We build wet-paint lines for makers of housings, furniture and vehicle parts, and install them at many sites. We need a vertical reciprocator: a floor-standing machine that moves two electrostatic rotary bell atomizers, supplied with it, up and down beside work on a conveyor.

1. Quantity: 150 machines a year.
2. The bells' centre lines must cover 800 to 1,600 mm above the floor, at up to 0.6 m/s.
3. Besides the atomizers, it carries 15 kg of customers' equipment anywhere across the gun support.
4. Bell spacing must be adjustable from 600 to 1,000 mm. Each bell must tilt 40 degrees up and down on its own.
5. One person must be able to move both bells toward or away from the work over a range of 200 mm, together and without power, and lock them there.
6. The bells run to 60,000 rpm and 90 kV on solvent-borne paint. Colours change without opening the atomizer. Cups come off every shift with hand tools, atomizer in place.
7. Clear height is 2,500 mm. Base and fixings have 850 mm across by 1,000 mm deep. Mass is at most 220 kg. We set M12 floor anchors.
8. Supplies are 230 V single phase at 1 kW, air at 6 bar, and paint and solvent at 8 bar. Controls stand in a separate cabinet, and every line must unplug at the machine.
9. It stands in the booth's inflow: explosion zone 2, with overspray and thinner. No lubricant may reach the work.
10. It runs 4,000 hours a year and is lubricated once a year at most.
11. The guns stay at their height when power fails. A 250 N shove at 2,100 mm must not tip the machine.
12. The maker is a sheet-metal and machining shop. It can't pay for moulds or dies at this volume, and two fitters assemble with hand tools.

**Design reasoning**

**What moves, and what drives it**

The stroke needs 800 mm, but I want room to brake before anything hard is hit. I set 1,240 mm between rubber buffers and put a limit switch 90 mm before each end. That leaves 1,060 mm of working travel, with level bells between 726 and 1,786 mm above the floor.

The carriage with tube and guns comes to about 20 kg, plus the 15 kg payload. The motor could lift that directly: 35 × (9.81 + 3) = 450 N. But it would then carry 340 N all day, and a slipping brake would drop the lot. A 21 kg counterweight leaves only the payload out of balance, 147 N. It costs a second guide and 21 kg of the mass limit, and I accept that.

A roller chain or a long screw would need an open film of lubricant beside wet paint. A toothed belt runs dry, so I take steel-corded, antistatic belts of 8 mm pitch. They run up both sides of the mast, with the carriage clamped to one run and the counterweight to the other.

If a single belt broke above them, the carriage would fall to its buffers, and the counterweight, which has none, to the deck inside the column. So two belts, each 15 mm wide, run side by side on pulleys made for a 30 mm belt. If one breaks, the other carries the loaded carriage's 450 N and its own 250 N of tension, 700 N in all. Each is bought for a working load of 1,600 N. Both are cut from one roll to the same number of teeth, as one idler tensions them.

With the drag chains, about 60 kg turns round at each end. At 3 m/s² that takes 180 N, plus 147 N for the payload; with friction I count 400 N. On a 54-tooth pulley of 68.75 mm pitch radius this is 27.5 N m, against 75 N m for a size 50 worm reducer. A 0.75 kW motor gives 5.1 × 15 × 0.8 / 0.06875 = 890 N. Speed is 1,400 / 60 / 15 × 0.432 m = 0.67 m/s. The motor's 7.5 N m brake holds 7.5 × 15 / 0.06875 = 1,600 N at the belts.

**A mast that doesn't twist**

A 200 N push on the end of the gun tube twists the mast by 200 × 0.58 = 116 N m. This shop would naturally fold an open channel. Even with its foot welded, a 100 mm U of 4 mm sheet would turn by several degrees over the 1.46 m to the tube's top position. A closed 100 × 100 × 4 mm tube turns 0.0006 rad, or 0.35 mm at the tube's end, so the mast is sawn square tube.

Two parallel rails on the front would need machining after welding. I put one size 20 profile rail on the front for the carriage and one on the back for the counterweight, so neither has to match the other. Two preloaded blocks bear 540 N m about their rail. The blocks span 201.5 mm and travel 1,240 mm, which settles a 1,470 mm rail. Each rail sits on bright flat bar and is pushed against three pins.

**Getting the arms out of a closed column**

An opening in the front would face the spray. I close the front and let two 6 mm steel arms out through 14 mm slots in the sides. Rubber lips meet in each slot, and the arms' bevelled edges part them. With 15 kg and a 3 kg gun at the tube's end, the nearer arm takes 18 × 12.8 × 768 / 376 = 470 N. This acts 100 mm ahead of the arm's plate, and a gun pushed forward adds up to 15 N m, so the section left between the bevels, 102 × 6 mm, sees 51 N/mm² in torsion.

The gun tube is 35 × 3 mm aluminium, 1,160 mm long. Payload and a 3 kg gun at its end, 362 mm beyond the holder, give 18 × 12.8 × 362 / 2,225 = 37 N/mm². Split aluminium clamps hold the guns and let each one slide and tilt on its own.

**Setting the distance**

Without the collars that their insulation needs, the gun stems would slide more than 200 mm in their clamps, and could set the spraying distance. With them, 123 mm are left. Even with the full slide, two guns would have to be matched by hand at every job. Instead the whole machine rolls on four steel wheels inside two channel rails, 240 mm between buffers. A star-knob screw pinches a flat bar against a yoke on the trolley, so locking doesn't load the wheels.

The shove makes 250 × 2.055 = 514 N m about the wheel contacts. The rolling 172 kg rights it with only 172 × 9.81 × 0.215 = 363 N m, so on open rails it would go over. The channels' upper flanges, 2 mm above the wheels, hold it down to the anchored track.

**Ninety kilovolts inside a plastic gun**

The turbine with its air bearings, the paint valve block and the 90 kV cascade are bought. I make the housing from turned acetal, which insulates and stands thinner. Valve, turbine, cup and air ring are all live. The 260 mm cascade lies behind them on the axis, so its full length separates the live metal from its 24 V end: 0.35 kV/mm.

A collar turned on each stem, 130 mm long, meets the clamp before the gun is fully back. Without it, the live valve could come within 103 mm of the earthed clamp, or 0.87 kV/mm. Now 216 mm stay between them, or 0.42 kV/mm, and a discharge needs roughly 0.5 kV/mm to cross open air.

The 35 mm aluminium cup has a rim speed of 110 m/s at 60,000 rpm, so hoop stress is 2,700 × 110² = 33 N/mm², against 240 at yield. It screws onto a 1:5 taper, which centres it. The nose and air ring unscrew over the cup, and spanners should then take flats on cup and shaft. But only 1 mm of the shaft's flats stands clear of the turbine. Before release it needs a longer shaft, with nose, air ring and paint tube to suit. Solvent and dump lines at the valve rinse the gun between colours.

**Making it, and the lines**

At 150 a year all our own metal and acetal pieces are laser-cut, folded, sawn, turned or milled, and the rubber lips are cut from extruded profile. Covers are 1.5 mm, base walls 3 mm, and the deck and carriage plate 10 mm. Fold lines and pressed-in nuts replace machined bosses. The weldments are tapped after welding, and slots in the covers' upper edges take up the mast's height error.

Each gun needs ten hoses, a fibre and a cable. They form a bundle about 30 mm across, which fits a drag chain of 75 × 35 mm inside. The chains hang from a bar behind the column, where each bundle ends in a multi-connector. Two sockets in the base's rear wall take power and signals. Motor, encoder, switches and sockets are zone 2 types.

**Building and servicing**

The fitters roll the trolley into its track and add the lock and end stops. The gearmotor slides in from the left. Shaft, pulley and encoder follow, then the mast with rails, carriage and weights. The idler goes on top, and two jack screws tension the belts. Cables go in before the covers; holders, tube, guns and chains come last. The three counterweight plates weigh about 5 kg each and lift off singly through the lower rear hatch. The upper hatch opens on the idler and upper switch.

**Against the list**

- Volume: met without moulds or dies of our own, provided that the lips' section can be bought from stock. Assembly by two fitters with hand tools: to be tested on the first build.
- Height range: met, 726 to 1,786 mm. Speed: met, 0.67 m/s.
- Payload: met, 15 kg at the tube's end. A brake stop in 30 mm raises the arm's 51 N/mm² to 69, against 136 at yield in shear, and the tube's 37 to 50, against 240.
- Spacing: met, 481 to 1,115 mm. Tilt: met, 45 degrees each way; the hoses at the extremes are to be tested.
- Distance: met, 240 mm, one knob. Rolling takes about 187 × 9.81 × 0.02 = 37 N with payload; the knob's hold against the shove is to be tested.
- Bells: 60,000 rpm and 90 kV are the bought units' ratings; insulation and the cup's balance are to be tested. Colour change, with the colours switched ahead of the machine: met by the solvent and dump lines. Cup removal: missed until the shaft is longer.
- Height: met. The column is 2,150 mm, and a bell fully forward and tilted up at the top buffer reaches about 2,240 mm.
- Floor: met, 750 × 880 mm over the anchor tabs, which take M12.
- Mass: about 195 kg by estimate, to be weighed.
- Supplies: everything unplugs, but the 1 kW isn't shown. Reversing takes 400 × 0.67 / 0.8 = 335 W at the motor shaft; the rotor's own inertia, the losses in motor and inverter, and the controls must be added, and the turns made gentler if the total is too high.
- Zone 2: motor, encoder, switches and sockets are rated for it; the guns' 24 V circuit and the machine as a whole are to be tested. Clean work: the belts run dry and blocks and reducer are sealed, but the wheel and idler bearings must still be specified with seals. The rubber lips' wear and their swelling in thinner are to be tested.
- Lubrication: met. 0.6 m/s for 4,000 hours is 8,640 km, and the blocks' oil cartridges last 10,000 km. Belt and reducer life are to be tested.
- Power failure: met by the brake, 1,600 N against 147 N. Stopping short of the buffers is to be tested: relay and brake delay use 34 of the 90 mm, and I estimate 30 mm more.
- Tipping: met by the channel flanges. Even with no weight to help, two wheels lift with 514 / 0.43 = 1,195 N. Half of that, 22 mm out on 44 mm of 5 mm flange, gives 72 N/mm², against 235.

Some weak spots remain, and the first must be cured before release. When one of the two belts breaks, nothing stops the lift, and it runs on with the other alone. This need is missed: a switch must feel either belt go slack, whether it breaks above or below the carriage, and its place and lever have to be worked out. The model that follows doesn't have it. How evenly the belts share their tension is to be tested, and so is the collars' 216 mm at 90 kV. Without its collar, the right gun would need its hoses slid back about 80 mm through the chain by hand when it is pushed fully back. It now goes back only 20 mm from the place shown, so up to 20 mm of hose is left to slide. The motor's fan cools little at low speed, so a thermal protector guards the winding.


design.py (build123d, millimetres) builds the pieces and their assembly, and ends with product, the parts list, where each made piece names the folder of its shop programs. Its other words: bodies: what moves as one, the first standing still; joins: how the copies of a body hold; joints: a tree, each at 0 in the pose drawn; stops: copies that meet at the end of a range; loops: pins that close a linkage; couples: gears, screws, belts and cables; cables: drawn only; order: each copy with the way it comes from, and how far; show: about six seconds of the product at work; bends: pressed aside as the other moves; yearly: how many are made in a year; spec: the ratings, loads, sizes and flows of such a product; drives: what moves each axis; tools: tool points with their payload; unit: two parts of one bought reducer or screw. Part 1 of 4:

FILE: design.py
"""Vertical reciprocator that carries two electrostatic rotary bells."""
import math

from build123d import *


# ---- Standard parts and fits
CLEAR = {3: 3.4, 4: 4.5, 5: 5.5, 6: 6.6, 8: 9, 10: 11}
COARSE = {3: 0.5, 4: 0.7, 5: 0.8, 6: 1, 8: 1.25, 10: 1.5, 12: 1.75}
CAP_HEAD = {3: (5.5, 2.5), 4: (7, 3), 5: (8.5, 4), 6: (10, 5), 8: (13, 6), 10: (16, 8)}  # ISO 4762: head, key
HEX_HEAD = {5: (8, 3.5, 4.7), 6: (10, 4, 5.2), 8: (13, 5.3, 6.8), 10: (16, 6.4, 8.4), 12: (18, 7.5, 10.8), 20: (30, 12.5, 18)}  # flats, head, nut
PAN_HEAD = {5: (9.5, 3.7)}  # ISO 7045
WASHER = {5: (5.3, 10, 1), 6: (6.4, 12, 1.6), 8: (8.4, 16, 1.6)}  # ISO 7089
CLINCH = {5: (6.4, 8.7, 2), 6: (8.7, 11, 4)}  # shank, body, height
PRESS, SLIP, LEAD_IN = 0.01, 0.03, 0.5
SKIN = 1.5  # grey covers

# ---- Floor track
BASE_X, TRACK_W, TRACK_Y, TRACK_L = -113, 634, 210, 880
CROSS_W, CROSS_H, CROSS_WALL = 80, 40, 3
CHANNEL_H, CHANNEL_W, CHANNEL_T = 70, 30, 5
TAB_L, TAB_T, TAB_R, ANCHOR_AT, ANCHOR_D = 58, 4, 28, 32, 14  # for M12 anchors, which belong to the site
FLAT_W, FLAT_H, FLAT_OFF = 25, 15, 223
LOCK_BAR_W, LOCK_BAR_T, RISER_H = 50, 10, 20
END_STOP, END_STOP_PITCH, END_BUFFER_UP = (25, 45), 30, 26  # length and height
BUFFER_D, BUFFER_H, BUFFER_STUD = 30, 20, 13  # they end both travels
SETBACK = (-60, 180)  # travel
CROSS_OFF, LOCK_TOP = (TRACK_L - CROSS_W) / 2, CROSS_H + RISER_H + LOCK_BAR_T

# ---- Trolley and base box
BOX_W, BOX_D, BOX_Y, TRAY_Z, DECK_Z = 558, 368, 142, 130, 330
TRAY_L, TRAY_T, SKIRT = 516, 4, 72
WALL_T, WALL_FLANGE, DECK_T, BEVEL, HOOD_X, HOOD_LAP = 3, 42, 10, 56, -155, 22
WHEEL_D, WHEEL_W, WHEEL_OFF, WHEEL_PLAY = 58, 20, 215, 2
B6201, B6205 = (12, 32, 10, 18.4), (25, 52, 15, 33.6)  # bore, outside, width, inner ring; their seats are N7, against shoulders
AXLE_COLLAR, AXLE_HEX, AXLE_THREAD, AXLE_END = 16, 18, 22, 14
CLIP_12, CLIP_25, CLIP_52 = (11.5, 17, 1, 1.3), (23.9, 31, 1.2, 1.3), (55, 46, 2, 2.15)  # DIN 471, 472: groove, free edge, thickness, groove width
HATCH_W, HATCH_H, HATCH_Z, HATCH_EDGE = 276, 130, 219, 11
PANEL_SCREWS = (304, 160)
CLEAT_L, CLEAT_W, CLEAT_X, CLEAT_PITCH, STRIP_T = 130, 20, -237, 92, 6
YOKE, YOKE_EYE, YOKE_JAW, JAW_GAP, LOCK_L = (100, 60, 20), (72, 20), 16, 0.1, 80
YOKE_SCREWS, YOKE_HOLE = [(-38, 48), (38, 48)], 8.5  # wide, to set the jaw under the bar with a feeler
MOTOR_WINDOW, VENTS = (318, 124), (9, 5, 90, 14)  # slots: count, width, length, pitch
GUARD, GUARD_SLOTS = (330, 136, 22), 15
SOCKET_X, SOCKET_Z, SOCKET_D = 95, (175, 245), 20
BOX_L, BOX_R = BASE_X - BOX_W / 2, BASE_X + BOX_W / 2 - SKIN
BOX_FRONT, BOX_BACK, BOX_H = BOX_Y - BOX_D / 2, BOX_Y + BOX_D / 2, DECK_Z - TRAY_Z
WHEEL_Z = CROSS_H + CHANNEL_T + WHEEL_D / 2
WHEEL_OUT = (TRACK_W - BOX_W) / 2 - CHANNEL_T - WHEEL_PLAY
CLEAT_OFF = BOX_D / 2 - WALL_T - CLEAT_W / 2
HOOD_SCREW_Z, HOOD_SCREW_OFF = 116, 150
TRAY_BACK, YOKE_Z = BOX_Y + TRAY_L / 2, CROSS_H + RISER_H - JAW_GAP - YOKE_JAW
LOCK_Y, STOP_OFF = TRAY_BACK + YOKE[2] / 2, BUFFER_H + END_STOP[0] / 2
TRACK_STOPS = [TRAY_BACK - TRAY_L + SETBACK[0] - STOP_OFF, TRAY_BACK + YOKE[2] + SETBACK[1] + STOP_OFF]

# ---- Column casing
COL_W, COL_D, TOP_Z, SLOT_Y, SLOT_W = 300, 290, 2150, 45, 14
RETURN, COVER_R, COLLAR_H, CAP_T, COVER_EDGE = 15, 3, 22, 3, 11
COVER_SCREW_X, COVER_SCREW_Y, COVER_SLOT = 102, 68, (9, 6)
TWIN_FRONT, TWIN_SIDE = [COVER_SCREW_X + 14], [20 - COVER_SCREW_Y, 20 + COVER_SCREW_Y]  # second screws along the top edge
LIP_W, LIP_T, LIP_TIP = 10, 1.5, 15
LIP_SECTION = [(-LIP_W / 2, 0), (LIP_W / 2, 0), (LIP_TIP, SLOT_W / 2 - 1), (LIP_TIP, SLOT_W / 2), (LIP_TIP - 1, SLOT_W / 2), (LIP_W / 2 - 0.5, LIP_T), (-LIP_W / 2, LIP_T)]
DOOR_W, DOOR_H, DOOR_Z, DOOR_LAP = 240, 400, (800, 1870), 22  # rear hatches for the weights, and for the upper sensor and the idler
COL_H = TOP_Z - DECK_Z
COL_Z = DECK_Z + COL_H / 2
RETURN_L = COL_H - 2 * (COLLAR_H + 2)
DOOR_SCREWS = [(s * (DOOR_W + DOOR_LAP) / 2, k * DOOR_H / 2) for s in (-1, 1) for k in (-1, 0, 1)]

# ---- Mast, guides and stops
MAST, MAST_WALL, MAST_Y, MAST_TOP = 100, 4, 146, 1950
FOOT, FOOT_BOLTS, HEAD = (230, 190, 12), (190, 150), (116, 160, 10)
# One rail on the mast's front guides the carriage, and one on its back the counterweight, so that no two need be parallel.
# Two preloaded blocks bear 540 N m about their rail; a push of 200 N on the gun tube's end gives 116.
SEAT_W, SEAT_T, HEAD_NOTCH = 40, 8, (50, 19)
RAIL_W, RAIL_H, RAIL_L, RAIL_PITCH, RAIL_HOLES, RAIL_GRIP = 20, 17.5, 1470, 60, 25, 9  # HGR20
BLOCK_W, BLOCK_L, BLOCK_H, BLOCK_HOLES, BLOCK_TAPPED, BLOCK_OFF, OILER_L = 44, 77.5, 30, (32, 36), 6, 62, 12  # HGH20CA
RAIL_PIN, RAIL_PIN_PROUD, RAIL_PIN_PITCH = (4, 12), 4, 690  # ISO 8752: the rail is pushed against three
LIFT = (-490, 750)
STOP_LUG, STOP_X = (30, 58, 30), 39
SENSOR_X, SENSOR_L, SENSOR_GAP, SENSOR_LUG, SENSOR_LUG_Y = -105, 55, 2, (83, 70, 4), 110
SENSOR_LEAD = 90  # from trip to buffer; from full speed the loaded lift runs 34 in the 50 ms of relay and brake, and stops in 30 more
CONDUIT_D, CONDUIT_WALL, CONDUIT_X, CONDUIT_Z = 12, 1.5, -126, (450, 1860)
MAST_Z, MAST_FRONT, MAST_BACK = DECK_Z + FOOT[2], MAST_Y - MAST / 2, MAST_Y + MAST / 2
RAIL_Y, CONDUIT_Y = MAST_FRONT - SEAT_T, SENSOR_LUG_Y - SENSOR_LUG[2] - CONDUIT_D / 2
RAIL_STATIONS = [(k - (RAIL_HOLES - 1) / 2) * RAIL_PITCH for k in range(RAIL_HOLES)]
RAIL_PINS = [((RAIL_W + RAIL_PIN[0]) / 2, k * RAIL_PIN_PITCH) for k in (-1, 0, 1)]

# ---- Drive
TEETH, BELT_PITCH, BELT_W, BELT_T, PITCH_LINE = 54, 8, 15, 2.2, 0.686  # HTD 8M
BELT_OFF = 8  # two belts run side by side, and each can hold everything alone
BELT_PAIR_W = BELT_W + 2 * BELT_OFF
GROOVE_R, GROOVE_DEPTH, GROOVE_FLARE, TOOTH_R = 2.65, 3.6, 12, 0.8
PITCH_R = TEETH * BELT_PITCH / (2 * math.pi)
TIP_R = round(PITCH_R - PITCH_LINE, 2)
BELT_BACK = TIP_R + BELT_T
PULLEY_W, FLANGE_D, FLANGE_T, FLANGE_FLARE = 34, 148, 2, 1
HUB_D, HUB_L, IDLER_HUB = 56, 18, 3
DRIVE_Z, IDLER_Z, BELT_SLOT = 240, 2048, (24, 44)
SHAFT_D, SHAFT_COLLAR, SHAFT_FLOAT, STUB_D, STUB_L = 25, 32, 0.2, 6, 18
KEY_W, KEY_H, KEY_SEAT, KEY_TOP, PULLEY_KEY, GEAR_KEY = 8, 7, 4, 15.8, 40, 70  # DIN 6885
BULKHEAD_Y, BULKHEAD_T, BULKHEAD_X = 186, 10, (-58, 150)
RATIO, WORM_OFF, GEAR_HALF, GEAR_HUB, GEAR_SPIGOT, GEAR_PCD, GEAR_TAPPED, GEAR_NOSE = 15, 50, 43, 46, 70, 85, 10, 80  # NMRV 050
MOTOR_D, MOTOR_L, MOTOR_FLANGE, MOTOR_SPIGOT, MOTOR_PCD, MOTOR_SHAFT = 156, 285, 120, 80, 100, (19, 40)  # IEC 80 B14
ENCODER_D, ENCODER_L, ENCODER_Y, ENCODER_PILOT, ENCODER_PCD, ENCODER_SET = 38, 35, 68, 20, 30, 0.8
COUPLING_D, COUPLING_L, COUPLING_Y = 18, 25, 90.5
HANGER_W, HANGER_T, HANGER_FOOT, HANGER_SCREWS = 50, 3, 38, [(-14, 40), (14, 40)]
CHEEK_T, CHEEK_IN, CHEEK_OUT, CHEEK_W, JACK_OFF, JACK_L = 4, 27, 76, (104, 60), 56, 110
CHEEK_FOOT_X, CHEEK_TOP_X, AXLE_FLATS, AXLE_HALF, TENSION = 41, 21, 20, 66, 12
WIRE_WAY_DECK, WIRE_WAY_BULKHEAD, WIRE_WAY_D, EARTH_AT = (-129, 150), (100, 175), 22, (125, 290)
GEAR_Y, HEAD_Z, WINDOW_X = BULKHEAD_Y + GEAR_HALF, MAST_TOP + HEAD[2], 6 - GEAR_NOSE - MOTOR_L / 2
PULLEY_HALF = PULLEY_W / 2 + FLANGE_T
SET_SCREW_AT = PULLEY_HALF + HUB_L / 2
PULLEY_KEY_AT, GEAR_AT = HUB_L / 2 + 3, MAST_Y - GEAR_Y
SHAFT_CLIP_AT = GEAR_AT - GEAR_HUB - SHAFT_FLOAT
CHEEK_H = TOP_Z - CAP_T - HEAD_Z
CHEEK_SCREW_OFF, AXLE_SHOULDER = CHEEK_OUT - 10, CHEEK_IN - 0.3

# ---- Carriage and counterweight
CAR_Z, PLATE_W, PLATE_H, PLATE_T = 1026, 240, 220, 10
ARM_T, ARM_R, ARM_H, ARM_ROOT, ARM_X, ARM_TIP = 6, 8, 110, 66, 164, -28
PLOUGH_X, PLOUGH_LAND, PLOUGH_ANGLE, PLOUGH_OFF = (112, 142), 1.5, 60, 1  # the arm's edges are bevelled where they part the slot's lips
ARM_SCREWS = [(x, z) for x in (80, 108) for z in (-28, 28)]
BRACKET_H, BRACKET_L, BRACKET_TOE, BRACKET_SCREWS = 140, 120, 120, [(105, z) for z in (-54, 0, 54)]
CLAMP_W, CLAMP_TEETH, CLAMP_T, CLAMP_HOLES, CLAMP_GROOVE = 60, 8, 10, (45, 34), 3
CAM, CAM_UP, CAM_PITCH = (20, SENSOR_LEAD + 20, 12), 80, 30
WEIGHT, WEIGHTS, WEIGHT_STUDS, HAND_HOLE = (200, 360, 10), 3, [(-70, 90), (70, 90)], (90, 52, 10)
PLATE_BACK = RAIL_Y - BLOCK_H
PLATE_FRONT, CARRIER_Y = PLATE_BACK - PLATE_T, 2 * MAST_Y - PLATE_BACK
MID_Z = CAR_Z + sum(LIFT) / 2
WEIGHT_Z = 2 * MID_Z - CAR_Z
BUFFER_OFF = (LIFT[1] - LIFT[0] + PLATE_H) / 2 + BUFFER_H
BUFFER_Y = PLATE_BACK - PLATE_T / 2
SENSOR_Y = PLATE_BACK + CAM[2] + SENSOR_GAP
SENSOR_Z = [CAR_Z + CAM_UP + end + s * (CAM[1] / 2 - SENSOR_LEAD) for s, end in zip((-1, 1), LIFT)]
PLOUGH_R = (ARM_T - PLOUGH_LAND) / 2 + PLOUGH_OFF
PLOUGH_DEEP = PLOUGH_R / math.tan(math.radians(PLOUGH_ANGLE / 2))
PLOUGH_Y = (PLATE_FRONT - ARM_T - PLOUGH_OFF, PLATE_FRONT + PLOUGH_OFF)

# ---- Gun tube, holders and cross clamps
TUBE_D, TUBE_WALL, TUBE_L, TUBE_Y, TUBE_Z = 35, 3, 1160, -55, 1056
HOLDER_T, HOLDER_Y, HOLDER_SCREW_Y, HOLDER_PITCH = 12, (-42, 47), -4, 24
EAR_R, EAR_DROP, EAR_BACK = 42, 44, 26
SLEEVE_D, SLEEVE_BORE, SLEEVE_L, SLEEVE_X, GRUB_OFF, GRUB_ANGLE = 48, 35.5, 60, 188, 18, 45
SPLIT, GUN_UP = 2, 70
SADDLE_W, SADDLE_D, SADDLE_H, PEDESTAL_H, TUBE_CAP_H, SADDLE_SCREW, TUBE_CAP_GRIP = 45, 66, 24, 31, 22, 25, 15
RING_W, RING_T, RING_R, STEM_CAP_H, RING_SCREW, STEM_CAP_GRIP = 80, 32, 22, 33, 32, 14
TIE_SCREW, TIE_GRIP = 11, 7
CAP_PIT = (11, -6, 4, 3)  # blind hole in the front face: height, side, bore, depth
GUNS = {"left": (-400, -208), "right": (343, -221)}  # x of the axis, y of the body's back

# ---- Atomizer
STEM_D, STEM_BORE, STEM_L, STEM_THREAD = 50, 38, 285, (46, 1.5, 16)
STEM_COLLAR = (56, 130)  # diameter, length: it meets the cradle, and keeps the live valve 216 from the earthed clamp
BODY_D, BODY_BORE, BODY_THREAD, BACK_D, BACK_L, BODY_END = 100, 84, (90, 2, 20), 96, 10, 173
NOSE_KNEE, NOSE_END, NOSE_TIP, NOSE_BLEND, NOSE_MOUTH, FLUTES = 192, 242, 54, 30, 11, (36, 6, 9, 0.7)  # count, cutter, length, depth
AIR_RING_D, AIR_RING_L, AIR_RING_BORE, AIR_RING_THREAD, JETS = 52, 10, 36, (48, 1.5, 9), (24, 1, 41.6)  # count, bore, circle
RING_SKIRT, JET_FEED, JET_FLOOR = (38.6, 30), 2.5, 4
SEAL_D, SEAL_L, SEAL_GROOVE = 82, 8, (79, 2.65)
O_RINGS = {"Nose": (79, 2), "Skirt": (32, 2), "Valve": (10, 1.5), "Port": (6, 1.5)}  # bore, cord
PORT_GLAND, VALVE_GLAND = (9, 1.2), (14, 1.2)  # bore, depth: each squeezes its ring by a fifth
TURBINE_D, TURBINE_L, TURBINE_NECK, TURBINE_FLANGE, PORT_PCD, PORT_D, PORT_THREAD = 66, 46, (44, 35), 20, 54, 5, (10, 1, 8)
SKIRT_GROOVE_D, SKIRT_GROOVE_AT = 32.8, 41.5
AIR_PORTS = {"turbine air": 10, "brake air": 50, "bearing air": 130, "shaping air": 170}
TURBINE_SCREWS, EXHAUSTS, PICKUP_AT = (90, 210, 330), (238, 302), 270
FITTING_L, PICKUP, HOSE_GRIP = 18, (10, 14), (29, 20)
# Valve, nipple, turbine, cup and air ring touch each other, and are all at 90 kV. The cascade stands behind them on the axis,
# so that its whole length lies between them and its 24 V end in the stem: 0.35 kV a mm.
VALVE, VALVE_HEX, VALVE_TAPPED, CASCADE, CASCADE_STUD, CASCADE_FINS = (38, 46), (22, 10), 10, (20, 260), 10, (22, 155, 272)
# The cup's thread draws it onto a 1:5 taper, which centres it and keeps paint off the thread. With the nose off, spanners take both pairs of flats.
SPINDLE_D, SPINDLE_BORE, SPINDLE_FLATS, CUP_FLATS = 20, 9, (17, 5), (19, 6)  # flats: across, length
CUP_D, CUP_L, CUP_HUB, CUP_THREAD, CUP_TAPER, CUP_EYE = 35, 30, (21, 19), (16, 1, 6), [(14, 8), (12.6, 15)], 7
CUP_PROUD = 4  # the spraying edge stands ahead of the air ring and its jets
DISTRIBUTOR, DISTRIBUTOR_AT, PAINT_WELL, PAINT_HOLES = (15, 4), 19.5, 12, (8, 1.2, 11.4)  # holes: count, bore, circle; they drain the well at its widest
# The paint tube stands 64 free of its nipple and first rings at 2000 Hz, twice the top speed.
PAINT_TUBE, PAINT_TIP, PAINT_SEAT = (8, 3, 76), (5.5, 22), (7.5, 12)  # tube: outside, bore, length
NIPPLE, NIPPLE_THREAD, MANIFOLD_BORE = (18, 24), (12, 1, 6.5), 22
MANIFOLD_Z, CUP_Z = BODY_END - BODY_THREAD[2], NOSE_END + AIR_RING_L + CUP_PROUD - CUP_L
VALVE_Z, SPINDLE_SHOULDER = BODY_END - NIPPLE[1] - VALVE[1], CUP_Z - BODY_END - 1

# ---- Drag chains and their bars
LINK, LINK_W, LINK_H, LINK_IN, LINK_BEND, LINK_BAR, END_L, END_BOLTS = 25, 96, 50, (75, 35), (-2, 14), 18, 45, (86, 22)
BAR_H, BAR_T, BAR_OVER, FIXED_Z, FIXED_X, FIXED_SCREWS = 45, 8, 6, 1254, (-506, 432), (270, 22)
CHAINS = {"left": dict(x=-454, links=49, middle=30.25, span=34, ramp=17), "right": dict(x=378, links=50, middle=31, span=28, ramp=12)}
BOND_X, BOND_UP = CHAINS["left"]["x"] + 28, 11  # the carriage's earth wire runs in the left chain
DOWN_LEAD_X, DECK_EARTH = -165, (-120, 310)  # a second wire joins the fixed bar to the deck
BAR_CATCH, BAR_CATCH_X, BAR_CATCH_PITCH = (5, 3), 29, 9  # windows of the snaps in each inner cross bar
COUPLER_X, COUPLER, COUPLER_PITCH = 80, (60, 62, 40), 36
CHAIN_Y = COL_D + BAR_T + LINK_H / 2

BUNDLE_D, HOSE_D, CORD_D, COIL_AT, COIL_R, COIL_TURNS, COIL_TIE = 22, 8, 7, (211, 1224), 82, 2, 240
HOSES = {"turbine air": HOSE_D, "brake air": HOSE_D, "paint pilot": 4, "dump pilot": 4, "bearing air": HOSE_D, "shaping air": HOSE_D,
         "solvent pilot": 4, "solvent": 6, "speed fibre": 3, "dump": 6, "paint": 6}  # side by side round the cascade and its cable
HOSE_ANGLE = {name: 360 * (sum(list(HOSES.values())[:k]) + (d - HOSE_D) / 2) / sum(HOSES.values()) for k, (name, d) in enumerate(HOSES.items())}
VALVE_LINES, STEM_CIRCLE = [name for name in HOSES if name not in (*AIR_PORTS, "speed fibre")], (CASCADE[0] + STEM_BORE) / 2
BOWS = {"left": [((-456, 134, 1116), (-1, 0.2, 0)), ((-556, 92, 1118), (-0.5, -0.85, 0)), ((-570, 34, 1092), (0.3, -0.5, -0.8)), ((-500, 2, 1050), (0.8, -0.25, -0.55))],
        "right": [((435, 222, 1104), (0.9, 0.4, -0.15)), ((518, 185, 1082), (-0.1, -1, -0.35)), ((450, 86, 1042), (-0.6, -0.75, -0.25))]}
CHAIN_MOUTHS = {"left": ((-462, -29, 1022), (0.3, -0.75, -0.55)), "right": ((392, 19, 1000), (-0.45, -0.3, -0.85))}
CRESTS = {"left": [((-430, 365, 1262), (0.5, 1, 0)), ((-330, 400, 1254), (1, 0, 0))],  # behind the column
          "right": [((326, 335, 1298), (-1, 0.15, 0.25)), ((228, 341, 1297), (-1, 0, -0.2))]}
TIE_D, SENSOR_CORD = 3, 4


def chain_bends(side, lift=0):
    """Degrees of bend at each pin of a drag chain: its loop rolls along it at half the lift."""
    c = CHAINS[side]
    share = lambda k: min(max((c["span"] / 2 - abs(k - c["middle"] + lift / (2 * LINK))) / c["ramp"], 0), 1)
    return [180 * share(k) / (c["span"] - c["ramp"]) for k in range(c["links"] + 1)]


def chain_pins(side):
    """y, z and heading at each pin, from the fixed end to the moving one."""
    pins = [(CHAIN_Y, FIXED_Z - END_L / 2, 0)]
    for bend in chain_bends(side)[1:]:
        y, z, heading = pins[-1]
        pins.append((y - LINK * math.sin(math.radians(heading)), z - LINK * math.cos(math.radians(heading)), heading + bend))
    return pins


PINS = {side: chain_pins(side) for side in CHAINS}
BAR_Y = {side: pins[-1][0] + LINK_H / 2 for side, pins in PINS.items()}
BAR_Z = {side: pins[-1][1] + LINK + END_L / 2 for side, pins in PINS.items()}
BAR_ROOT = ARM_X + HOLDER_T
LOW, HIGH = (Align.CENTER, Align.CENTER, Align.MIN), (Align.CENTER, Align.CENTER, Align.MAX)


# ---- Hole patterns
def polar(diameter, *angles):
    return [(diameter / 2 * math.cos(math.radians(a)), diameter / 2 * math.sin(math.radians(a))) for a in angles]


def corners(width, height, x=0, y=0):
    return [(x + i * width / 2, y + j * height / 2) for i in (-1, 1) for j in (-1, 1)]


def square_circle(diameter):
    return polar(diameter, 45, 135, 225, 315)


HATCH_SCREWS = corners(HATCH_W - 2 * HATCH_EDGE, HATCH_H - 2 * HATCH_EDGE)
ENCODER_HOLES = polar(ENCODER_PCD, 0, 120, 240)
BLOCKS = [(0, -BLOCK_OFF), (0, BLOCK_OFF)]
BLOCK_SCREWS = [hole for block in BLOCKS for hole in corners(*BLOCK_HOLES, *block)]
CAM_SCREWS = [(SENSOR_X, CAM_UP + s * CAM_PITCH / 2) for s in (-1, 1)]
HOLDER_SCREWS = [(HOLDER_SCREW_Y, k * HOLDER_PITCH) for k in (-1.5, -0.5, 0.5, 1.5)]


# ---- Sketches that several pieces share
def outline(points, plane=Plane.XY):
    """A polygon; a third number rounds that corner."""
    with BuildSketch() as sketch:
        turn = sum(a[0] * b[1] - a[1] * b[0] for a, b in zip(points, [*points[1:], points[0]]))
        Polygon(*[p[:2] for p in (points if turn > 0 else points[::-1])], align=None)
        for p in points:
            if len(p) > 2 and p[2]:
                fillet(sketch.vertices().sort_by_distance((p[0], p[1], 0))[0], p[2])
    return plane * sketch.sketch


def window(x0, x1, y0, y1, radius=0, plane=Plane.XY):
    return outline([(x0, y0, radius), (x1, y0, radius), (x1, y1, radius), (x0, y1, radius)], plane)


def discs(points, diameter, plane=Plane.XY):
    with BuildSketch() as sketch:
        with Locations(*points):
            Circle(diameter / 2)
    return plane * sketch.sketch


def disc(diameter, plane=Plane.XY):
    return discs([(0, 0)], diameter, plane)


def turned(points):
    """Half the section of a round piece, from diameters and heights."""
    return outline([(p[0] / 2, *p[1:]) for p in points], Plane.XZ)


def folded(path, thickness, radius, plane=Plane.XY):
    """The section of a bent sheet whose outside follows the path."""
    way = [(Vector(b) - Vector(a)).normalized() for a, b in zip(path, path[1:])]
    side = math.copysign(thickness, way[0].cross(way[1]).Z)
    normal = [Vector(-w.Y, w.X) for w in way]
    mitre = [normal[0], *((a + b) / (1 + a.dot(b)) for a, b in zip(normal, normal[1:])), normal[-1]]
    bent = [0, *[1] * (len(path) - 2), 0]
    outside = [(*p, b * (radius + thickness)) for p, b in zip(path, bent)]
    inside = [(p[0] + side * m.X, p[1] + side * m.Y, b * radius) for p, m, b in zip(path, mitre, bent)]
    return outline(outside + inside[::-1], plane)


def inverted_u(width, depth, thickness, plane):
    return folded([(-width / 2, -depth), (-width / 2, 0), (width / 2, 0), (width / 2, -depth)], thickness, thickness, plane)


def hexagon_blank(flats, height):
    edge = flats * 0.062
    return turned([(0, 0), (flats - 0.1, 0), (flats * 1.16, edge), (flats * 1.16, height - edge), (flats - 0.1, height), (0, height)])


def hexagon(flats, z=0):
    with BuildSketch(Plane.XY.offset(z)) as sketch:
        RegularPolygon(flats / 2, 6, major_radius=False)
    return sketch.sketch


def belt_slots():
    with BuildSketch() as sketch:
        with GridLocations(2 * round(TIP_R), 0, 2, 1):
            RectangleRounded(*BELT_SLOT, 6)
    return sketch.sketch


def toothed_outline():
    centre, flare = TIP_R - GROOVE_DEPTH + GROOVE_R, math.radians(GROOVE_FLARE)
    way, aside = Vector(math.cos(flare), math.sin(flare)), Vector(-math.sin(flare), math.cos(flare))
    flank = Vector(centre, 0) + aside * GROOVE_R
    inside = flank + aside * TOOTH_R
    tip = inside + way * (math.sqrt(inside.dot(way) ** 2 + (TIP_R - TOOTH_R) ** 2 - inside.length ** 2) - inside.dot(way))  # centre of the tip's radius
    half = [flank, *[tip + out.normalized() * TOOTH_R for out in (-aside, tip.normalized() - aside, tip)]]
    gap = [*[Vector(q.X, -q.Y) for q in half[::-1]], Vector(centre - GROOVE_R, 0), *half]
    tooth = [*gap, Vector(TIP_R, 0).rotate(Axis.Z, 180 / TEETH), gap[0].rotate(Axis.Z, 360 / TEETH)]
    edges = []
    for k in range(TEETH):
        q = [point.rotate(Axis.Z, k * 360 / TEETH) for point in tooth]
        edges += [Edge.make_line(*q[i:i + 2]) if i in (2, 5) else Edge.make_three_point_arc(*q[i:i + 3]) for i in (0, 2, 3, 5, 6, 8)]
    return Plane.XY.offset(-PULLEY_W / 2) * Face(Wire(edges))


# ---- Floor track
def make_cross_member():
    with BuildPart() as p:
        with BuildSketch(Plane.YZ):
            RectangleRounded(CROSS_W, CROSS_H, 2 * CROSS_WALL)
            RectangleRounded(CROSS_W - 2 * CROSS_WALL, CROSS_H - 2 * CROSS_WALL, CROSS_WALL, mode=Mode.SUBTRACT)
        extrude(amount=TRACK_W / 2, both=True)
    return p.part


def make_foot_tab():
    with BuildPart() as p:
        extrude(folded([(0, CROSS_H), (0, 0), (TAB_L, 0)], TAB_T, TAB_T, Plane.XZ), CROSS_W / 2, both=True)
        fillet(p.edges().filter_by(Axis.Z).group_by(Axis.X)[-1], TAB_R)
        with Locations((ANCHOR_AT, 0)):
            Hole(ANCHOR_D / 2)
    return p.part


def make_track_channel():
    with BuildPart() as p:
        section = folded([(-CHANNEL_W, 0), (0, 0), (0, CHANNEL_H), (-CHANNEL_W, CHANNEL_H)], CHANNEL_T, CHANNEL_T, Plane.XZ)
        extrude(section, TRACK_L / 2, both=True)
    return p.part


def make_tie_bar():
    with BuildPart() as p:
        Box(FLAT_W, TRACK_L, FLAT_H, align=LOW)
    return p.part


def make_lock_bar():  # bright drawn flat
    span = TRACK_STOPS[1] - TRACK_STOPS[0]
    with BuildPart() as p:
        Box(LOCK_BAR_W, span + END_STOP[0], LOCK_BAR_T, align=HIGH)
        with GridLocations(END_STOP_PITCH, span, 2, 2):
            Hole(CLEAR[8] / 2)
    return p.part


def make_bar_riser():  # lifts the lock bar, so that the yoke's jaw passes over the cross member
    with BuildPart() as p:
        Box(LOCK_BAR_W, END_STOP[0], RISER_H, align=LOW)
        with GridLocations(END_STOP_PITCH, 0, 2, 1):
            Hole(8 / 2)
    return p.part


def make_end_stop():  # backs a buffer that faces the trolley
    with BuildPart() as p:
        Box(LOCK_BAR_W, *END_STOP, align=LOW)
        with GridLocations(END_STOP_PITCH, 0, 2, 1):
            Hole(CLEAR[8] / 2)
        extrude(discs([(0, END_BUFFER_UP)], 8, Plane.XZ), END_STOP[0], both=True, mode=Mode.SUBTRACT)
    return p.part


# ---- Trolley and base box
def make_trolley_tray():
    relief, bend = 2 * TRAY_T + 2, 2 * TRAY_T
    with BuildPart() as p:
        extrude(inverted_u(BOX_W, SKIRT, TRAY_T, Plane.XZ), TRAY_L / 2 - relief, both=True)
        extrude(inverted_u(TRAY_L, SKIRT, TRAY_T, Plane.YZ), BOX_W / 2 - relief, both=True)
        with Locations(*[(s * (BOX_W - TRAY_T) / 2, 0, -bend - 2) for s in (-1, 1)]):  # the side skirts close the corners
            Box(TRAY_T, TRAY_L, SKIRT - bend - 2, align=HIGH)
        extrude(discs([(s * WHEEL_OFF, WHEEL_Z - TRAY_Z) for s in (-1, 1)], 12.3, Plane.YZ), BOX_W, both=True, mode=Mode.SUBTRACT)
        extrude(discs([(s * HOOD_SCREW_OFF, HOOD_SCREW_Z - TRAY_Z) for s in (-1, 1)], CLINCH[5][0], Plane.YZ), -BOX_W, mode=Mode.SUBTRACT)
        extrude(window(-LOCK_BAR_W / 2 - 5, LOCK_BAR_W / 2 + 5, -2 * SKIRT, LOCK_TOP + 5 - TRAY_Z, 3, Plane.XZ), TRAY_L, both=True, mode=Mode.SUBTRACT)  # passes the lock bar
        extrude(discs([(x, YOKE_Z + z - TRAY_Z) for x, z in YOKE_SCREWS], CLINCH[6][0], Plane.XZ), -TRAY_L, mode=Mode.SUBTRACT)
        with BuildSketch():
            with Locations((WINDOW_X - BASE_X, GEAR_Y - BOX_Y)):  # the motor dips through, and its cooling air leaves here
                RectangleRounded(*MOTOR_WINDOW, 6)
        extrude(amount=-TRAY_T, mode=Mode.SUBTRACT)
    return p.part


def make_motor_guard():  # a slotted pan under the tray's window
    (length, width, depth), relief = GUARD, 2 * SKIN + 1
    with BuildPart() as p:
        extrude(inverted_u(length, depth, SKIN, Plane.XZ), width / 2 - relief, both=True)
        extrude(inverted_u(width, depth, SKIN, Plane.YZ), length / 2 - relief, both=True)
        with BuildSketch():
            with GridLocations(VENTS[3], 0, GUARD_SLOTS, 1):
                SlotOverall(VENTS[2], VENTS[1], rotation=90)
        extrude(amount=-SKIN, mode=Mode.SUBTRACT)
    return p.part


def box_wall(back):
    """A wall of the base box, with a flange for the side panel; its outer face is y = 0."""
    inward = -1 if back else 1
    with BuildPart() as p:
        extrude(folded([(BOX_L, 0), (BOX_R, 0), (BOX_R, inward * WALL_FLANGE)], WALL_T, WALL_T), BOX_H)
        profile = [(BOX_L, 0), (BOX_R, 0), (BOX_R, BOX_H - DECK_T), (HOOD_X, BOX_H - DECK_T), (HOOD_X, BOX_H), (BOX_L + BEVEL, BOX_H, 4), (BOX_L, BOX_H - BEVEL, 4)]
        extrude(outline(profile, Plane.XZ), WALL_FLANGE, both=True, mode=Mode.INTERSECT)
        panel_holes = [(inward * (BOX_D - PANEL_SCREWS[0]) / 2, (BOX_H + s * PANEL_SCREWS[1]) / 2) for s in (-1, 1)]
        extrude(discs(panel_holes, CLINCH[5][0], Plane.YZ), BOX_R, mode=Mode.SUBTRACT)
        with BuildSketch(Plane.XZ):
            if back:
                with Locations(*[(SOCKET_X, z - TRAY_Z) for z in SOCKET_Z]):
                    Circle((SOCKET_D + 0.5) / 2)
            else:
                with Locations((BASE_X, HATCH_Z - TRAY_Z)):
                    RectangleRounded(HATCH_W - 4 * HATCH_EDGE, HATCH_H - 2 * HATCH_EDGE, 10)
                    with GridLocations(HATCH_W - 2 * HATCH_EDGE, HATCH_H - 2 * HATCH_EDGE, 2, 2):
                        Circle(CLINCH[5][0] / 2)
        extrude(amount=WALL_T, both=True, mode=Mode.SUBTRACT)
    return p.part


def make_front_wall():
    return box_wall(back=False)


def make_rear_wall():
    return box_wall(back=True)


def make_deck():
    with BuildPart() as p:
        y0, y1 = BOX_FRONT - MAST_Y, BOX_BACK - MAST_Y
        extrude(outline([(HOOD_X, y0), (BOX_R, y0, 2 * WALL_T), (BOX_R, y1, 2 * WALL_T), (HOOD_X, y1)]), DECK_T)
        extrude(belt_slots(), DECK_T, mode=Mode.SUBTRACT)
        with GridLocations(*FOOT_BOLTS, 2, 2):
            Hole(10 / 2)
        with Locations((0, -MAST_Y)):
            with Locations(*HANGER_SCREWS):  # wide, to set the encoder sideways
                Hole(5 / 2 + ENCODER_SET)
            with Locations(WIRE_WAY_DECK):
                Hole(WIRE_WAY_D / 2)
            with Locations(DECK_EARTH):
                Hole(5 / 2)
    return p.part


def make_bulkhead():  # carries the reducer and props the deck under the mast
    with BuildPart() as p:
        extrude(window(*BULKHEAD_X, TRAY_Z - DRIVE_Z, DECK_Z - DECK_T - DRIVE_Z), BULKHEAD_T)
        Hole(GEAR_SPIGOT / 2)
        chamfer(p.edges().filter_by(GeomType.CIRCLE).sort_by(Axis.Z)[0], LEAD_IN)
        with Locations(*square_circle(GEAR_PCD)):
            Hole(CLEAR[8] / 2)
        with Locations((0, -DRIVE_Z)):
            with Locations(WIRE_WAY_BULKHEAD):
                Hole(WIRE_WAY_D / 2)
            with Locations((WIRE_WAY_BULKHEAD[0], SOCKET_Z[1])):
                Hole(WIRE_WAY_D / 2)
            with Locations(EARTH_AT):
                Hole(5 / 2)
    return p.part


def tapped_strip(length, width, pitch):
    with BuildPart() as p:
        Box(length, width, STRIP_T, align=LOW)
        with GridLocations(pitch, 0, 2, 1):
            Hole(5 / 2)
    return p.part


def make_collar_bar():
    return tapped_strip(COL_W - 2 * (SKIN + STRIP_T), COLLAR_H, 2 * COVER_SCREW_X)


def make_side_collar_bar():
    return tapped_strip(COL_D - 4 * COVER_R, COLLAR_H, 2 * COVER_SCREW_Y)


def make_hood_cleat():
    return tapped_strip(CLEAT_L, CLEAT_W, CLEAT_PITCH)


def make_lock_yoke():  # the lock screw pinches the bar against its jaw, and so cannot lift the trolley
    width, height, thickness = YOKE
    with BuildPart() as p:
        extrude(window(-width / 2, width / 2, 0, height), thickness)
        with BuildSketch():
            with Locations((0, YOKE_JAW + YOKE_EYE[1] / 2)):
                SlotOverall(*YOKE_EYE)
        extrude(amount=thickness, mode=Mode.SUBTRACT)
        with Locations(*YOKE_SCREWS):
            Hole(YOKE_HOLE / 2)
        extrude(discs([(0, thickness / 2)], 10, Plane.XZ.offset(-height)), height - YOKE_JAW - YOKE_EYE[1] / 2, mode=Mode.SUBTRACT)
    return p.part


def make_track_wheel():  # z = 0 is the trolley's skirt
    z0, z1, seat, floor = WHEEL_OUT - WHEEL_W, WHEEL_OUT, B6201[1] - 2 * PRESS, AXLE_COLLAR + B6201[2]
    with BuildPart() as p:
        revolve(turned([(seat + 2, z0), (WHEEL_D - 2, z0), (WHEEL_D, z0 + 1), (WHEEL_D, z1 - 4), (WHEEL_D - 8, z1), (27, z1), (27, floor), (seat, floor), (seat, z0 + 1)]), Axis.Z)
    return p.part


def make_wheel_axle():
    seat, groove, end = B6201[0] - PRESS, AXLE_COLLAR + B6201[2], AXLE_COLLAR + AXLE_END
    with BuildPart() as p:
        revolve(turned([(0, -AXLE_THREAD), (9.6, -AXLE_THREAD), (12, 1.2 - AXLE_THREAD), (12, 0), (17, 0), (17, AXLE_COLLAR), (seat, AXLE_COLLAR), (seat, end - 0.8), (seat - 1.6, end), (0, end)]), Axis.Z)
        extrude(hexagon(AXLE_HEX), AXLE_COLLAR - 4)
        revolve(turned([(CLIP_12[0], groove), (14, groove), (14, groove + CLIP_12[3]), (CLIP_12[0], groove + CLIP_12[3])]), Axis.Z, mode=Mode.SUBTRACT)
    return p.part


def make_hood():
    knee = BEVEL - SKIN * math.tan(math.radians(22.5))
    with BuildPart() as p:
        path = [(HOOD_X - BOX_L, SKIN), (knee, SKIN), (-SKIN, -knee), (-SKIN, -BOX_H - HOOD_LAP)]
        extrude(folded(path, SKIN, SKIN, Plane.XZ), BOX_D / 2, both=True)
        with Locations(*corners(CLEAT_PITCH, 2 * CLEAT_OFF, CLEAT_X - BOX_L)):
            Hole(CLEAR[6] / 2)
        with BuildSketch(Plane.YZ):  # left face
            with Locations(*[(s * HOOD_SCREW_OFF, HOOD_SCREW_Z - DECK_Z) for s in (-1, 1)]):
                Circle(CLEAR[6] / 2)
            with Locations((GEAR_Y - BOX_Y, DRIVE_Z - WORM_OFF - DECK_Z)):
                with GridLocations(VENTS[3], 0, VENTS[0], 1):
                    SlotOverall(VENTS[2], VENTS[1], rotation=90)
        extrude(amount=-SKIN, mode=Mode.SUBTRACT)
    return p.part


def screwed_panel(width, height, holes):
    with BuildPart() as p:
        with BuildSketch():
            RectangleRounded(width, height, 3)
        extrude(amount=SKIN)
        with Locations(*holes):
            Hole(CLEAR[6] / 2)
    return p.part


def make_side_panel():
    return screwed_panel(BOX_D - 4, BOX_H - 2, corners(*PANEL_SCREWS))


def make_front_hatch():
    return screwed_panel(HATCH_W, HATCH_H, HATCH_SCREWS)


def make_rear_hatch():
    return screwed_panel(DOOR_W + 2 * DOOR_LAP, DOOR_H + 2 * DOOR_LAP, DOOR_SCREWS)


# ---- Mast
def make_mast():
    with BuildPart() as p:
        with BuildSketch():
            RectangleRounded(MAST, MAST, 2 * MAST_WALL)
            RectangleRounded(MAST - 2 * MAST_WALL, MAST - 2 * MAST_WALL, MAST_WALL, mode=Mode.SUBTRACT)
        extrude(amount=MAST_TOP - MAST_Z)
        for s in (-1, 1):  # drill and tap run out of the rail seats into these
            holes = [(s * x, MID_Z - MAST_Z + z) for x, z in [*RAIL_PINS, *[(0, v) for v in RAIL_STATIONS]]]
            extrude(discs(holes, CLEAR[5], Plane.XZ), s * MAST, mode=Mode.SUBTRACT)
    return p.part


def make_mast_foot():
    with BuildPart() as p:
        with BuildSketch():
            RectangleRounded(*FOOT[:2], 12)
        extrude(amount=FOOT[2])
        extrude(belt_slots(), FOOT[2], mode=Mode.SUBTRACT)
        with GridLocations(*FOOT_BOLTS, 2, 2):
            Hole(CLEAR[10] / 2)
        Hole(30)  # vents the tube
    return p.part


def make_head_plate():
    with BuildPart() as p:
        with BuildSketch():
            RectangleRounded(*HEAD[:2], 5)
            with GridLocations(0, HEAD[1], 1, 2):  # the blocks slide onto the rails through these
                RectangleRounded(HEAD_NOTCH[0], 2 * HEAD_NOTCH[1], 3, mode=Mode.SUBTRACT)
        extrude(amount=HEAD[2])
        with GridLocations(2 * CHEEK_FOOT_X, 2 * CHEEK_SCREW_OFF, 2, 2):
            Hole(8 / 2)
        Hole(20)  # vents the tube
    return p.part


def make_rail_seat():  # bright drawn flat; the two are stitched on turn about, and the mast is then straightened to 0.2
    with BuildPart() as p:
        Box(SEAT_W, RAIL_L, SEAT_T, align=LOW)
        with GridLocations(0, RAIL_PITCH, 1, RAIL_HOLES):
            Hole(5 / 2)
        with Locations(*RAIL_PINS):
            Hole(RAIL_PIN[0] / 2)
    return p.part


def make_stop_lug():
    with BuildPart() as p:
        Box(*STOP_LUG, align=(Align.CENTER, Align.MAX, Align.MIN))
        with Locations((0, BUFFER_Y - MAST_FRONT)):
            Hole(8 / 2)
    return p.part


def make_sensor_lug():
    with BuildPart() as p:
        length, h = SENSOR_LUG[0], SENSOR_LUG[1] / 2
        extrude(outline([(0, -h), (0, h), (-length, h, 8), (-length, -h, 8)]), SENSOR_LUG[2])
        with BuildSketch():
            with Locations((SENSOR_X + MAST / 2, 0)):  # the slot sets the switching point
                SlotOverall(SENSOR_LUG[1] - 20, 12.5, rotation=90)
        extrude(amount=SENSOR_LUG[2], mode=Mode.SUBTRACT)
    return p.part


def make_sensor_conduit():  # keeps the upper sensor's cable clear of the counterweight
    return make_ring(CONDUIT_D - 2 * CONDUIT_WALL, CONDUIT_D, CONDUIT_Z[1] - CONDUIT_Z[0])


def make_idler_cheek():
    foot, top = CHEEK_W[0] / 2, CHEEK_W[1] / 2
    with BuildPart() as p:
        extrude(folded([(CHEEK_OUT, 0), (CHEEK_IN, 0), (CHEEK_IN, CHEEK_H), (CHEEK_OUT, CHEEK_H)], CHEEK_T, CHEEK_T, Plane.YZ), foot, both=True)
        half = [(foot, 0), (foot, 60), (top, CHEEK_H - 30), (top, CHEEK_H)]
        extrude(outline(half + [(-x, z) for x, z in half[::-1]], Plane.XZ), -CHEEK_OUT, mode=Mode.INTERSECT)
        w, h = AXLE_FLATS / 2 + 0.15, SHAFT_D / 2 + TENSION
        extrude(window(-w, w, IDLER_Z - HEAD_Z - h, IDLER_Z - HEAD_Z + h, 3, Plane.XZ), -CHEEK_OUT, mode=Mode.SUBTRACT)
        extrude(discs([(s * CHEEK_FOOT_X, CHEEK_SCREW_OFF) for s in (-1, 1)], CLEAR[8]), CHEEK_T, mode=Mode.SUBTRACT)
        with BuildSketch(Plane.XY.offset(CHEEK_H)):
            with Locations((0, JACK_OFF)):
                Circle(11)  # passes the jack screw and its socket spanner
                with GridLocations(2 * CHEEK_TOP_X, 0, 2, 1):
                    Circle(CLINCH[5][0] / 2)
        extrude(amount=-CHEEK_T, mode=Mode.SUBTRACT)
    return p.part


# ---- Column casing
def make_top_cap():
    w, d, relief = COL_W - 2 * SKIN, COL_D - 2 * SKIN, 2 * CAP_T + 1.5
    with BuildPart() as p:
        extrude(inverted_u(w, COLLAR_H, CAP_T, Plane.XZ), d / 2 - relief, both=True)
        extrude(inverted_u(d, COLLAR_H, CAP_T, Plane.YZ), w / 2 - relief, both=True)
        extrude(discs([(s * COVER_SCREW_X, -COVER_EDGE) for s in (-1, 1)], CLINCH[5][0], Plane.XZ), d, both=True, mode=Mode.SUBTRACT)
        extrude(discs([(s * COVER_SCREW_Y, -COVER_EDGE) for s in (-1, 1)], CLINCH[5][0], Plane.YZ), w, both=True, mode=Mode.SUBTRACT)
        extrude(discs([(x, -COVER_EDGE) for x in TWIN_FRONT], CLINCH[5][0], Plane.XZ), d, mode=Mode.SUBTRACT)
        extrude(discs([(y, -COVER_EDGE) for y in TWIN_SIDE], CLINCH[5][0], Plane.YZ), w, both=True, mode=Mode.SUBTRACT)
        with Locations(*corners(2 * CHEEK_TOP_X, 2 * JACK_OFF, 0, MAST_Y - COL_D / 2)):
            Hole(CLEAR[6] / 2)
    return p.part


def cover_holes(pitch, middle, plane, twins):
    """Two holes at the collar, and slots at the cap that take up the height of the welded mast."""
    with BuildSketch() as sketch:
        with Locations((middle, COVER_EDGE - COL_H / 2)), GridLocations(pitch, 0, 2, 1):
            Circle(CLEAR[6] / 2)
        with Locations(*[(middle + v, COL_H / 2 - COVER_EDGE) for v in (-pitch / 2, pitch / 2, *twins)]):
            SlotOverall(*COVER_SLOT, rotation=90)
    return plane * sketch.sketch


def cover_shell(leg, twins=()):
    """A U of sheet whose web is y = 0; its legs turn inward along the slots, between collar and cap."""
    w = COL_W / 2
    with BuildPart() as p:
        extrude(folded([(RETURN - w, leg), (-w, leg), (-w, 0), (w, 0), (w, leg), (w - RETURN, leg)], SKIN, COVER_R), COL_H / 2, both=True)
        with Locations(*[(0, leg, s * COL_H / 2) for s in (-1, 1)]):
            Box(COL_W, 2 * COVER_R + 3 * SKIN, COL_H - RETURN_L, mode=Mode.SUBTRACT)
        extrude(cover_holes(2 * COVER_SCREW_X, 0, Plane.XZ, twins), SKIN, both=True, mode=Mode.SUBTRACT)
    return p.part


def make_front_cover():
    return cover_shell(SLOT_Y - SLOT_W / 2, TWIN_FRONT)


def make_rear_cover():
    with BuildPart() as p:
        add(cover_shell(SLOT_Y + SLOT_W / 2 - COL_D))
        extrude(cover_holes(2 * COVER_SCREW_Y, -COL_D / 2, Plane.YZ, TWIN_SIDE), COL_W, both=True, mode=Mode.SUBTRACT)
        with BuildSketch(Plane.XZ):  # back
            with Locations(*[(0, z - COL_Z) for z in DOOR_Z]):
                RectangleRounded(DOOR_W, DOOR_H, 8)
                with Locations(*DOOR_SCREWS):
                    Circle(CLINCH[5][0] / 2)
            with Locations(*corners(*FIXED_SCREWS, 0, FIXED_Z - COL_Z)):
                Circle(CLINCH[6][0] / 2)
        extrude(amount=SKIN, mode=Mode.SUBTRACT)
    return p.part


def make_slot_lip():  # its foot is glued on a cover's return; its blade leans inward and meets its mate in the middle of the slot
    with BuildPart() as p:
        extrude(outline(LIP_SECTION, Plane.XZ), RETURN_L / 2, both=True)
    return p.part


def make_fixed_chain_bar():
    with BuildPart() as p:
        extrude(window(*FIXED_X, -BAR_H / 2, BAR_H / 2, 2), BAR_T)
        with Locations(*[(c["x"], 0) for c in CHAINS.values()]):
            with GridLocations(*END_BOLTS, 2, 2):
                Hole(CLEAR[5] / 2)
        with GridLocations(*FIXED_SCREWS, 2, 2):
            Hole(CLEAR[6] / 2)
        with GridLocations(2 * COUPLER_X, 0, 2, 1):
            with GridLocations(COUPLER_PITCH, 0, 2, 1):
                Hole(4 / 2)
        with Locations((BOND_X, BOND_UP), (DOWN_LEAD_X, 0)):
            Hole(5 / 2)
    return p.part


# ---- Drive
def pulley_rim():
    knee, inner = 2 * TIP_R + 2, PULLEY_W / 2
    flange = [(0, inner), (knee, inner), (FLANGE_D, inner + FLANGE_FLARE), (FLANGE_D, PULLEY_HALF + FLANGE_FLARE), (knee, PULLEY_HALF), (0, PULLEY_HALF)]
    with BuildPart() as p:
        extrude(toothed_outline(), PULLEY_W)
        for s in (-1, 1):
            revolve(turned([(d, s * z) for d, z in flange]), Axis.Z)
    return p.part


def make_drive_pulley():
    top = PULLEY_HALF + HUB_L
    with BuildPart() as p:
        add(pulley_rim())
        revolve(turned([(0, 0), (HUB_D, 0), (HUB_D, top - 1), (HUB_D - 2, top), (0, top)]), Axis.Z)
        Hole(SHAFT_D / 2)
        chamfer(p.edges().filter_by(GeomType.CIRCLE).filter_by(lambda e: abs(e.radius - SHAFT_D / 2) < 0.01), LEAD_IN)
        extrude(window(0, KEY_TOP, -KEY_W / 2, KEY_W / 2), top, both=True, mode=Mode.SUBTRACT)
        extrude(discs([(0, SET_SCREW_AT)], 6, Plane.YZ), HUB_D, mode=Mode.SUBTRACT)
    return p.part


def make_idler_pulley():
    seat, width, top = B6205[1] - 2 * PRESS, B6205[2], PULLEY_HALF + IDLER_HUB
    with BuildPart() as p:
        add(pulley_rim())
        Cylinder(36, top, align=LOW)
        revolve(turned([(0, -top), (46, -top), (46, -width), (seat, -width), (seat, width), (CLIP_52[0], width), (CLIP_52[0], width + CLIP_52[3]),
                        (seat, width + CLIP_52[3]), (seat, top - 1), (seat + 2, top), (0, top)]), Axis.Z, mode=Mode.SUBTRACT)
    return p.part

def make_drive_shaft():  # z = 0 is midway between the belts
    d, front, hub, groove = SHAFT_D - SLIP, PULLEY_HALF + HUB_L - 1, GEAR_AT + GEAR_HUB, SHAFT_CLIP_AT
    stub, tip = STUB_D - SLIP, front + STUB_L
    with BuildPart() as p:
        revolve(turned([(0, groove - 5), (d - 2, groove - 5), (d, groove - 4), (d, groove - CLIP_25[3]), (CLIP_25[0], groove - CLIP_25[3]), (CLIP_25[0], groove), (d, groove),
                        (d, hub, LEAD_IN), (SHAFT_COLLAR, hub), (SHAFT_COLLAR, -PULLEY_HALF), (d, -PULLEY_HALF, LEAD_IN), (d, front - 1), (d - 2, front),
                        (stub, front, 1), (stub, tip - LEAD_IN), (stub - 2 * LEAD_IN, tip), (0, tip)]), Axis.Z)
        with BuildSketch(Plane.YZ.offset(SHAFT_D / 2 - KEY_SEAT)):
            for z, length in ((PULLEY_KEY_AT, PULLEY_KEY), (GEAR_AT, GEAR_KEY)):
                with Locations((0, z)):
                    SlotOverall(length, KEY_W, rotation=90)
        extrude(amount=KEY_H, mode=Mode.SUBTRACT)
    return p.part


def make_idler_axle():
    d, width = B6205[0] - PRESS, B6205[2]
    with BuildPart() as p:
        revolve(turned([(0, -AXLE_HALF), (d - 2, -AXLE_HALF), (d, 1 - AXLE_HALF), (d, -width - 6), (31, -width - 6), (31, -width), (d, -width), (d, width), (CLIP_25[0], width),
                        (CLIP_25[0], width + CLIP_25[3]), (d, width + CLIP_25[3]), (d, AXLE_HALF - 1), (d - 2, AXLE_HALF), (0, AXLE_HALF)]), Axis.Z)
        with BuildSketch(Plane.XZ):  # flats that ride in the slots of the cheeks
            with GridLocations(AXLE_FLATS + 10, 2 * AXLE_HALF, 2, 2):
                Rectangle(10, 2 * (AXLE_HALF - AXLE_SHOULDER))
        extrude(amount=d, both=True, mode=Mode.SUBTRACT)
        extrude(discs([(0, s * JACK_OFF) for s in (-1, 1)], 8, Plane.XZ), d, both=True, mode=Mode.SUBTRACT)
    return p.part


def make_encoder_bracket():
    top = DECK_Z - DECK_T - DRIVE_Z
    with BuildPart() as p:
        extrude(folded([(HANGER_T, -HANGER_W / 2), (HANGER_T, top), (-HANGER_FOOT, top)], HANGER_T, HANGER_T, Plane.YZ), HANGER_W / 2, both=True)
        fillet(p.edges().filter_by(Axis.Y).group_by(Axis.Z)[0], 10)
        with BuildSketch(Plane.XZ):  # slots, to set the encoder level with the shaft
            for places, width in (([(0, 0)], ENCODER_PILOT + 0.3), (ENCODER_HOLES, CLEAR[3])):
                with Locations(*places):
                    SlotCenterToCenter(2 * ENCODER_SET, width, rotation=90)
        extrude(amount=-HANGER_T, mode=Mode.SUBTRACT)
        with Locations(*[(x, y - ENCODER_Y) for x, y in HANGER_SCREWS]):
            Hole(CLINCH[5][0] / 2)
    return p.part


# ---- Carriage and counterweight
def make_carriage_plate():
    with BuildPart() as p:
        with BuildSketch():
            RectangleRounded(PLATE_W, PLATE_H, 5)
        extrude(amount=PLATE_T)
        with Locations(*BLOCK_SCREWS, *CAM_SCREWS):
            Hole(CLEAR[5] / 2)
        with Locations(*[(s * x, z) for x, z in ARM_SCREWS for s in (-1, 1)], *BRACKET_SCREWS):
            Hole(8 / 2)
    return p.part


def bent_arm():
    with BuildPart() as p:
        extrude(folded([(ARM_ROOT, PLATE_FRONT), (ARM_X, PLATE_FRONT), (ARM_X, ARM_TIP)], ARM_T, ARM_R), ARM_H / 2, both=True)
        extrude(discs(ARM_SCREWS, CLEAR[8], Plane.XZ), -PLATE_FRONT, mode=Mode.SUBTRACT)
        extrude(discs(HOLDER_SCREWS, 6, Plane.YZ), ARM_X, mode=Mode.SUBTRACT)
    return p.part


def make_carriage_arm():
    with BuildPart() as p:
        add(bent_arm())
        for y, s in [(y, s) for y in PLOUGH_Y for s in (-1, 1)]:
            edge, root = s * ARM_H / 2, s * (ARM_H / 2 - PLOUGH_DEEP)
            extrude(outline([(y, root), (y - PLOUGH_R, edge), (y + PLOUGH_R, edge)], Plane.YZ.offset(PLOUGH_X[0])), PLOUGH_X[1] - PLOUGH_X[0], mode=Mode.SUBTRACT)
            with Locations(*[Location((x, y, root), (90 - 90 * s, 0, 0)) for x in PLOUGH_X]):
                Cone(0, PLOUGH_R, PLOUGH_DEEP, align=LOW, mode=Mode.SUBTRACT)
    return p.part


def make_belt_bracket():
    with BuildPart() as p:
        extrude(folded([(BRACKET_TOE, 0), (BELT_BACK, 0), (BELT_BACK, BRACKET_L)], ARM_T, ARM_R), BRACKET_H / 2, both=True)
        extrude(discs(BRACKET_SCREWS, CLEAR[8], Plane.XZ), -ARM_T, mode=Mode.SUBTRACT)
        with BuildSketch(Plane.YZ):  # takes two clamps for the belts' ends, or one in the middle
            with Locations((MAST_Y - PLATE_BACK, 0)):
                with GridLocations(*CLAMP_HOLES, 2, 4):
                    Circle(CLEAR[6] / 2)
        extrude(amount=BRACKET_TOE, mode=Mode.SUBTRACT)
    return p.part


def make_belt_clamp():  # grooves for HTD 8M teeth
    with BuildPart() as p:
        Box(CLAMP_W, CLAMP_TEETH * BELT_PITCH, CLAMP_T, align=HIGH)
        sunk = GROOVE_DEPTH - CLAMP_GROOVE
        with Locations((0, 0, -sunk)):
            with GridLocations(0, BELT_PITCH, 1, CLAMP_TEETH):
                Cylinder(CLAMP_GROOVE, BELT_PAIR_W, rotation=(0, 90, 0), mode=Mode.SUBTRACT)
            with GridLocations(BELT_PAIR_W, BELT_PITCH, 2, CLAMP_TEETH):
                Sphere(CLAMP_GROOVE, rotation=(0, 90, 0), mode=Mode.SUBTRACT)
        with BuildSketch():
            with GridLocations(0, BELT_PITCH, 1, CLAMP_TEETH):
                SlotCenterToCenter(BELT_PAIR_W, 2 * CLAMP_GROOVE)
        extrude(amount=-sunk, mode=Mode.SUBTRACT)
        with GridLocations(*CLAMP_HOLES, 2, 2):
            Hole(6 / 2)
    return p.part


def make_limit_flag():
    with BuildPart() as p:
        with BuildSketch():
            RectangleRounded(*CAM[:2], 3)
        extrude(amount=CAM[2])
        with GridLocations(0, CAM_PITCH, 1, 2):
            Hole(5 / 2)
    return p.part


def make_weight_carrier():
    with BuildPart() as p:
        with BuildSketch():
            RectangleRounded(PLATE_W, PLATE_H, 5)
        extrude(amount=PLATE_T)
        with Locations(*BLOCK_SCREWS):
            Hole(CLEAR[5] / 2)
        with Locations(*[(-x, z) for x, z in BRACKET_SCREWS]):
            Hole(8 / 2)
        with Locations(*WEIGHT_STUDS):
            Hole(10 / 2)
    return p.part


def make_counterweight():  # hangs on two studs, and lifts off alone
    with BuildPart() as p:
        with BuildSketch():
            RectangleRounded(*WEIGHT[:2], 10)
            with Locations(*BLOCKS):  # hand holes, which also clear the blocks' screws
                RectangleRounded(*HAND_HOLE, mode=Mode.SUBTRACT)
        extrude(amount=WEIGHT[2])
        with Locations(*WEIGHT_STUDS):
            Hole(CLEAR[10] / 2)
    return p.part


def make_holder_plate():
    with BuildPart() as p:
        extrude(window(*HOLDER_Y, -ARM_H / 2, ARM_H / 2, 3), HOLDER_T)
        notch_y, notch_z = TUBE_Y + SLEEVE_D / 2 + 3, TUBE_Z - CAR_Z - SLEEVE_D / 2 - 3
        extrude(window(TUBE_Y - 30, notch_y, notch_z, ARM_H, 10), HOLDER_T, mode=Mode.SUBTRACT)  # passes the sleeve
        with Locations(*HOLDER_SCREWS):
            Hole(CLEAR[6] / 2)
    return p.part


def make_holder_ear():  # lapped on the holder plate in place of a crank
    with BuildPart() as p:
        with BuildSketch():
            Circle(EAR_R)
            with Locations((0, EAR_DROP)):
                Circle(SLEEVE_D / 2, mode=Mode.SUBTRACT)
            with Locations((EAR_BACK + EAR_R, 0)):
                Rectangle(2 * EAR_R, 2 * EAR_R, mode=Mode.SUBTRACT)
        extrude(amount=HOLDER_T)
    return p.part


def make_holder_sleeve():
    with BuildPart() as p:
        Cylinder(SLEEVE_D / 2, SLEEVE_L)
        Hole(SLEEVE_BORE / 2)
        chamfer(p.edges().filter_by(GeomType.CIRCLE), 0.8)
        extrude(discs([(0, s * GRUB_OFF) for s in (-1, 1)], 6, Plane.YZ), SLEEVE_D, mode=Mode.SUBTRACT)
    return p.part


def chain_bar(side):
    """A flat bar, welded to the holder, that carries the moving end of a drag chain; x = 0 is the chain's middle."""
    x = CHAINS[side]["x"]
    with BuildPart() as p:
        extrude(window(*sorted((math.copysign(BAR_ROOT, x) - x, math.copysign(LINK_W / 2 + BAR_OVER, x))), -BAR_H / 2, BAR_H / 2), BAR_T)
        with GridLocations(*END_BOLTS, 2, 2):
            Hole(CLEAR[5] / 2)
        if side == "left":
            with Locations((BOND_X - x, BOND_UP)):
                Hole(5 / 2)
    return p.part


def make_left_chain_bar():
    return chain_bar("left")


def make_right_chain_bar():
    return chain_bar("right")


def make_gun_tube():
    with BuildPart() as p:
        Cylinder(TUBE_D / 2, TUBE_L)
        Hole(TUBE_D / 2 - TUBE_WALL)
    return p.part
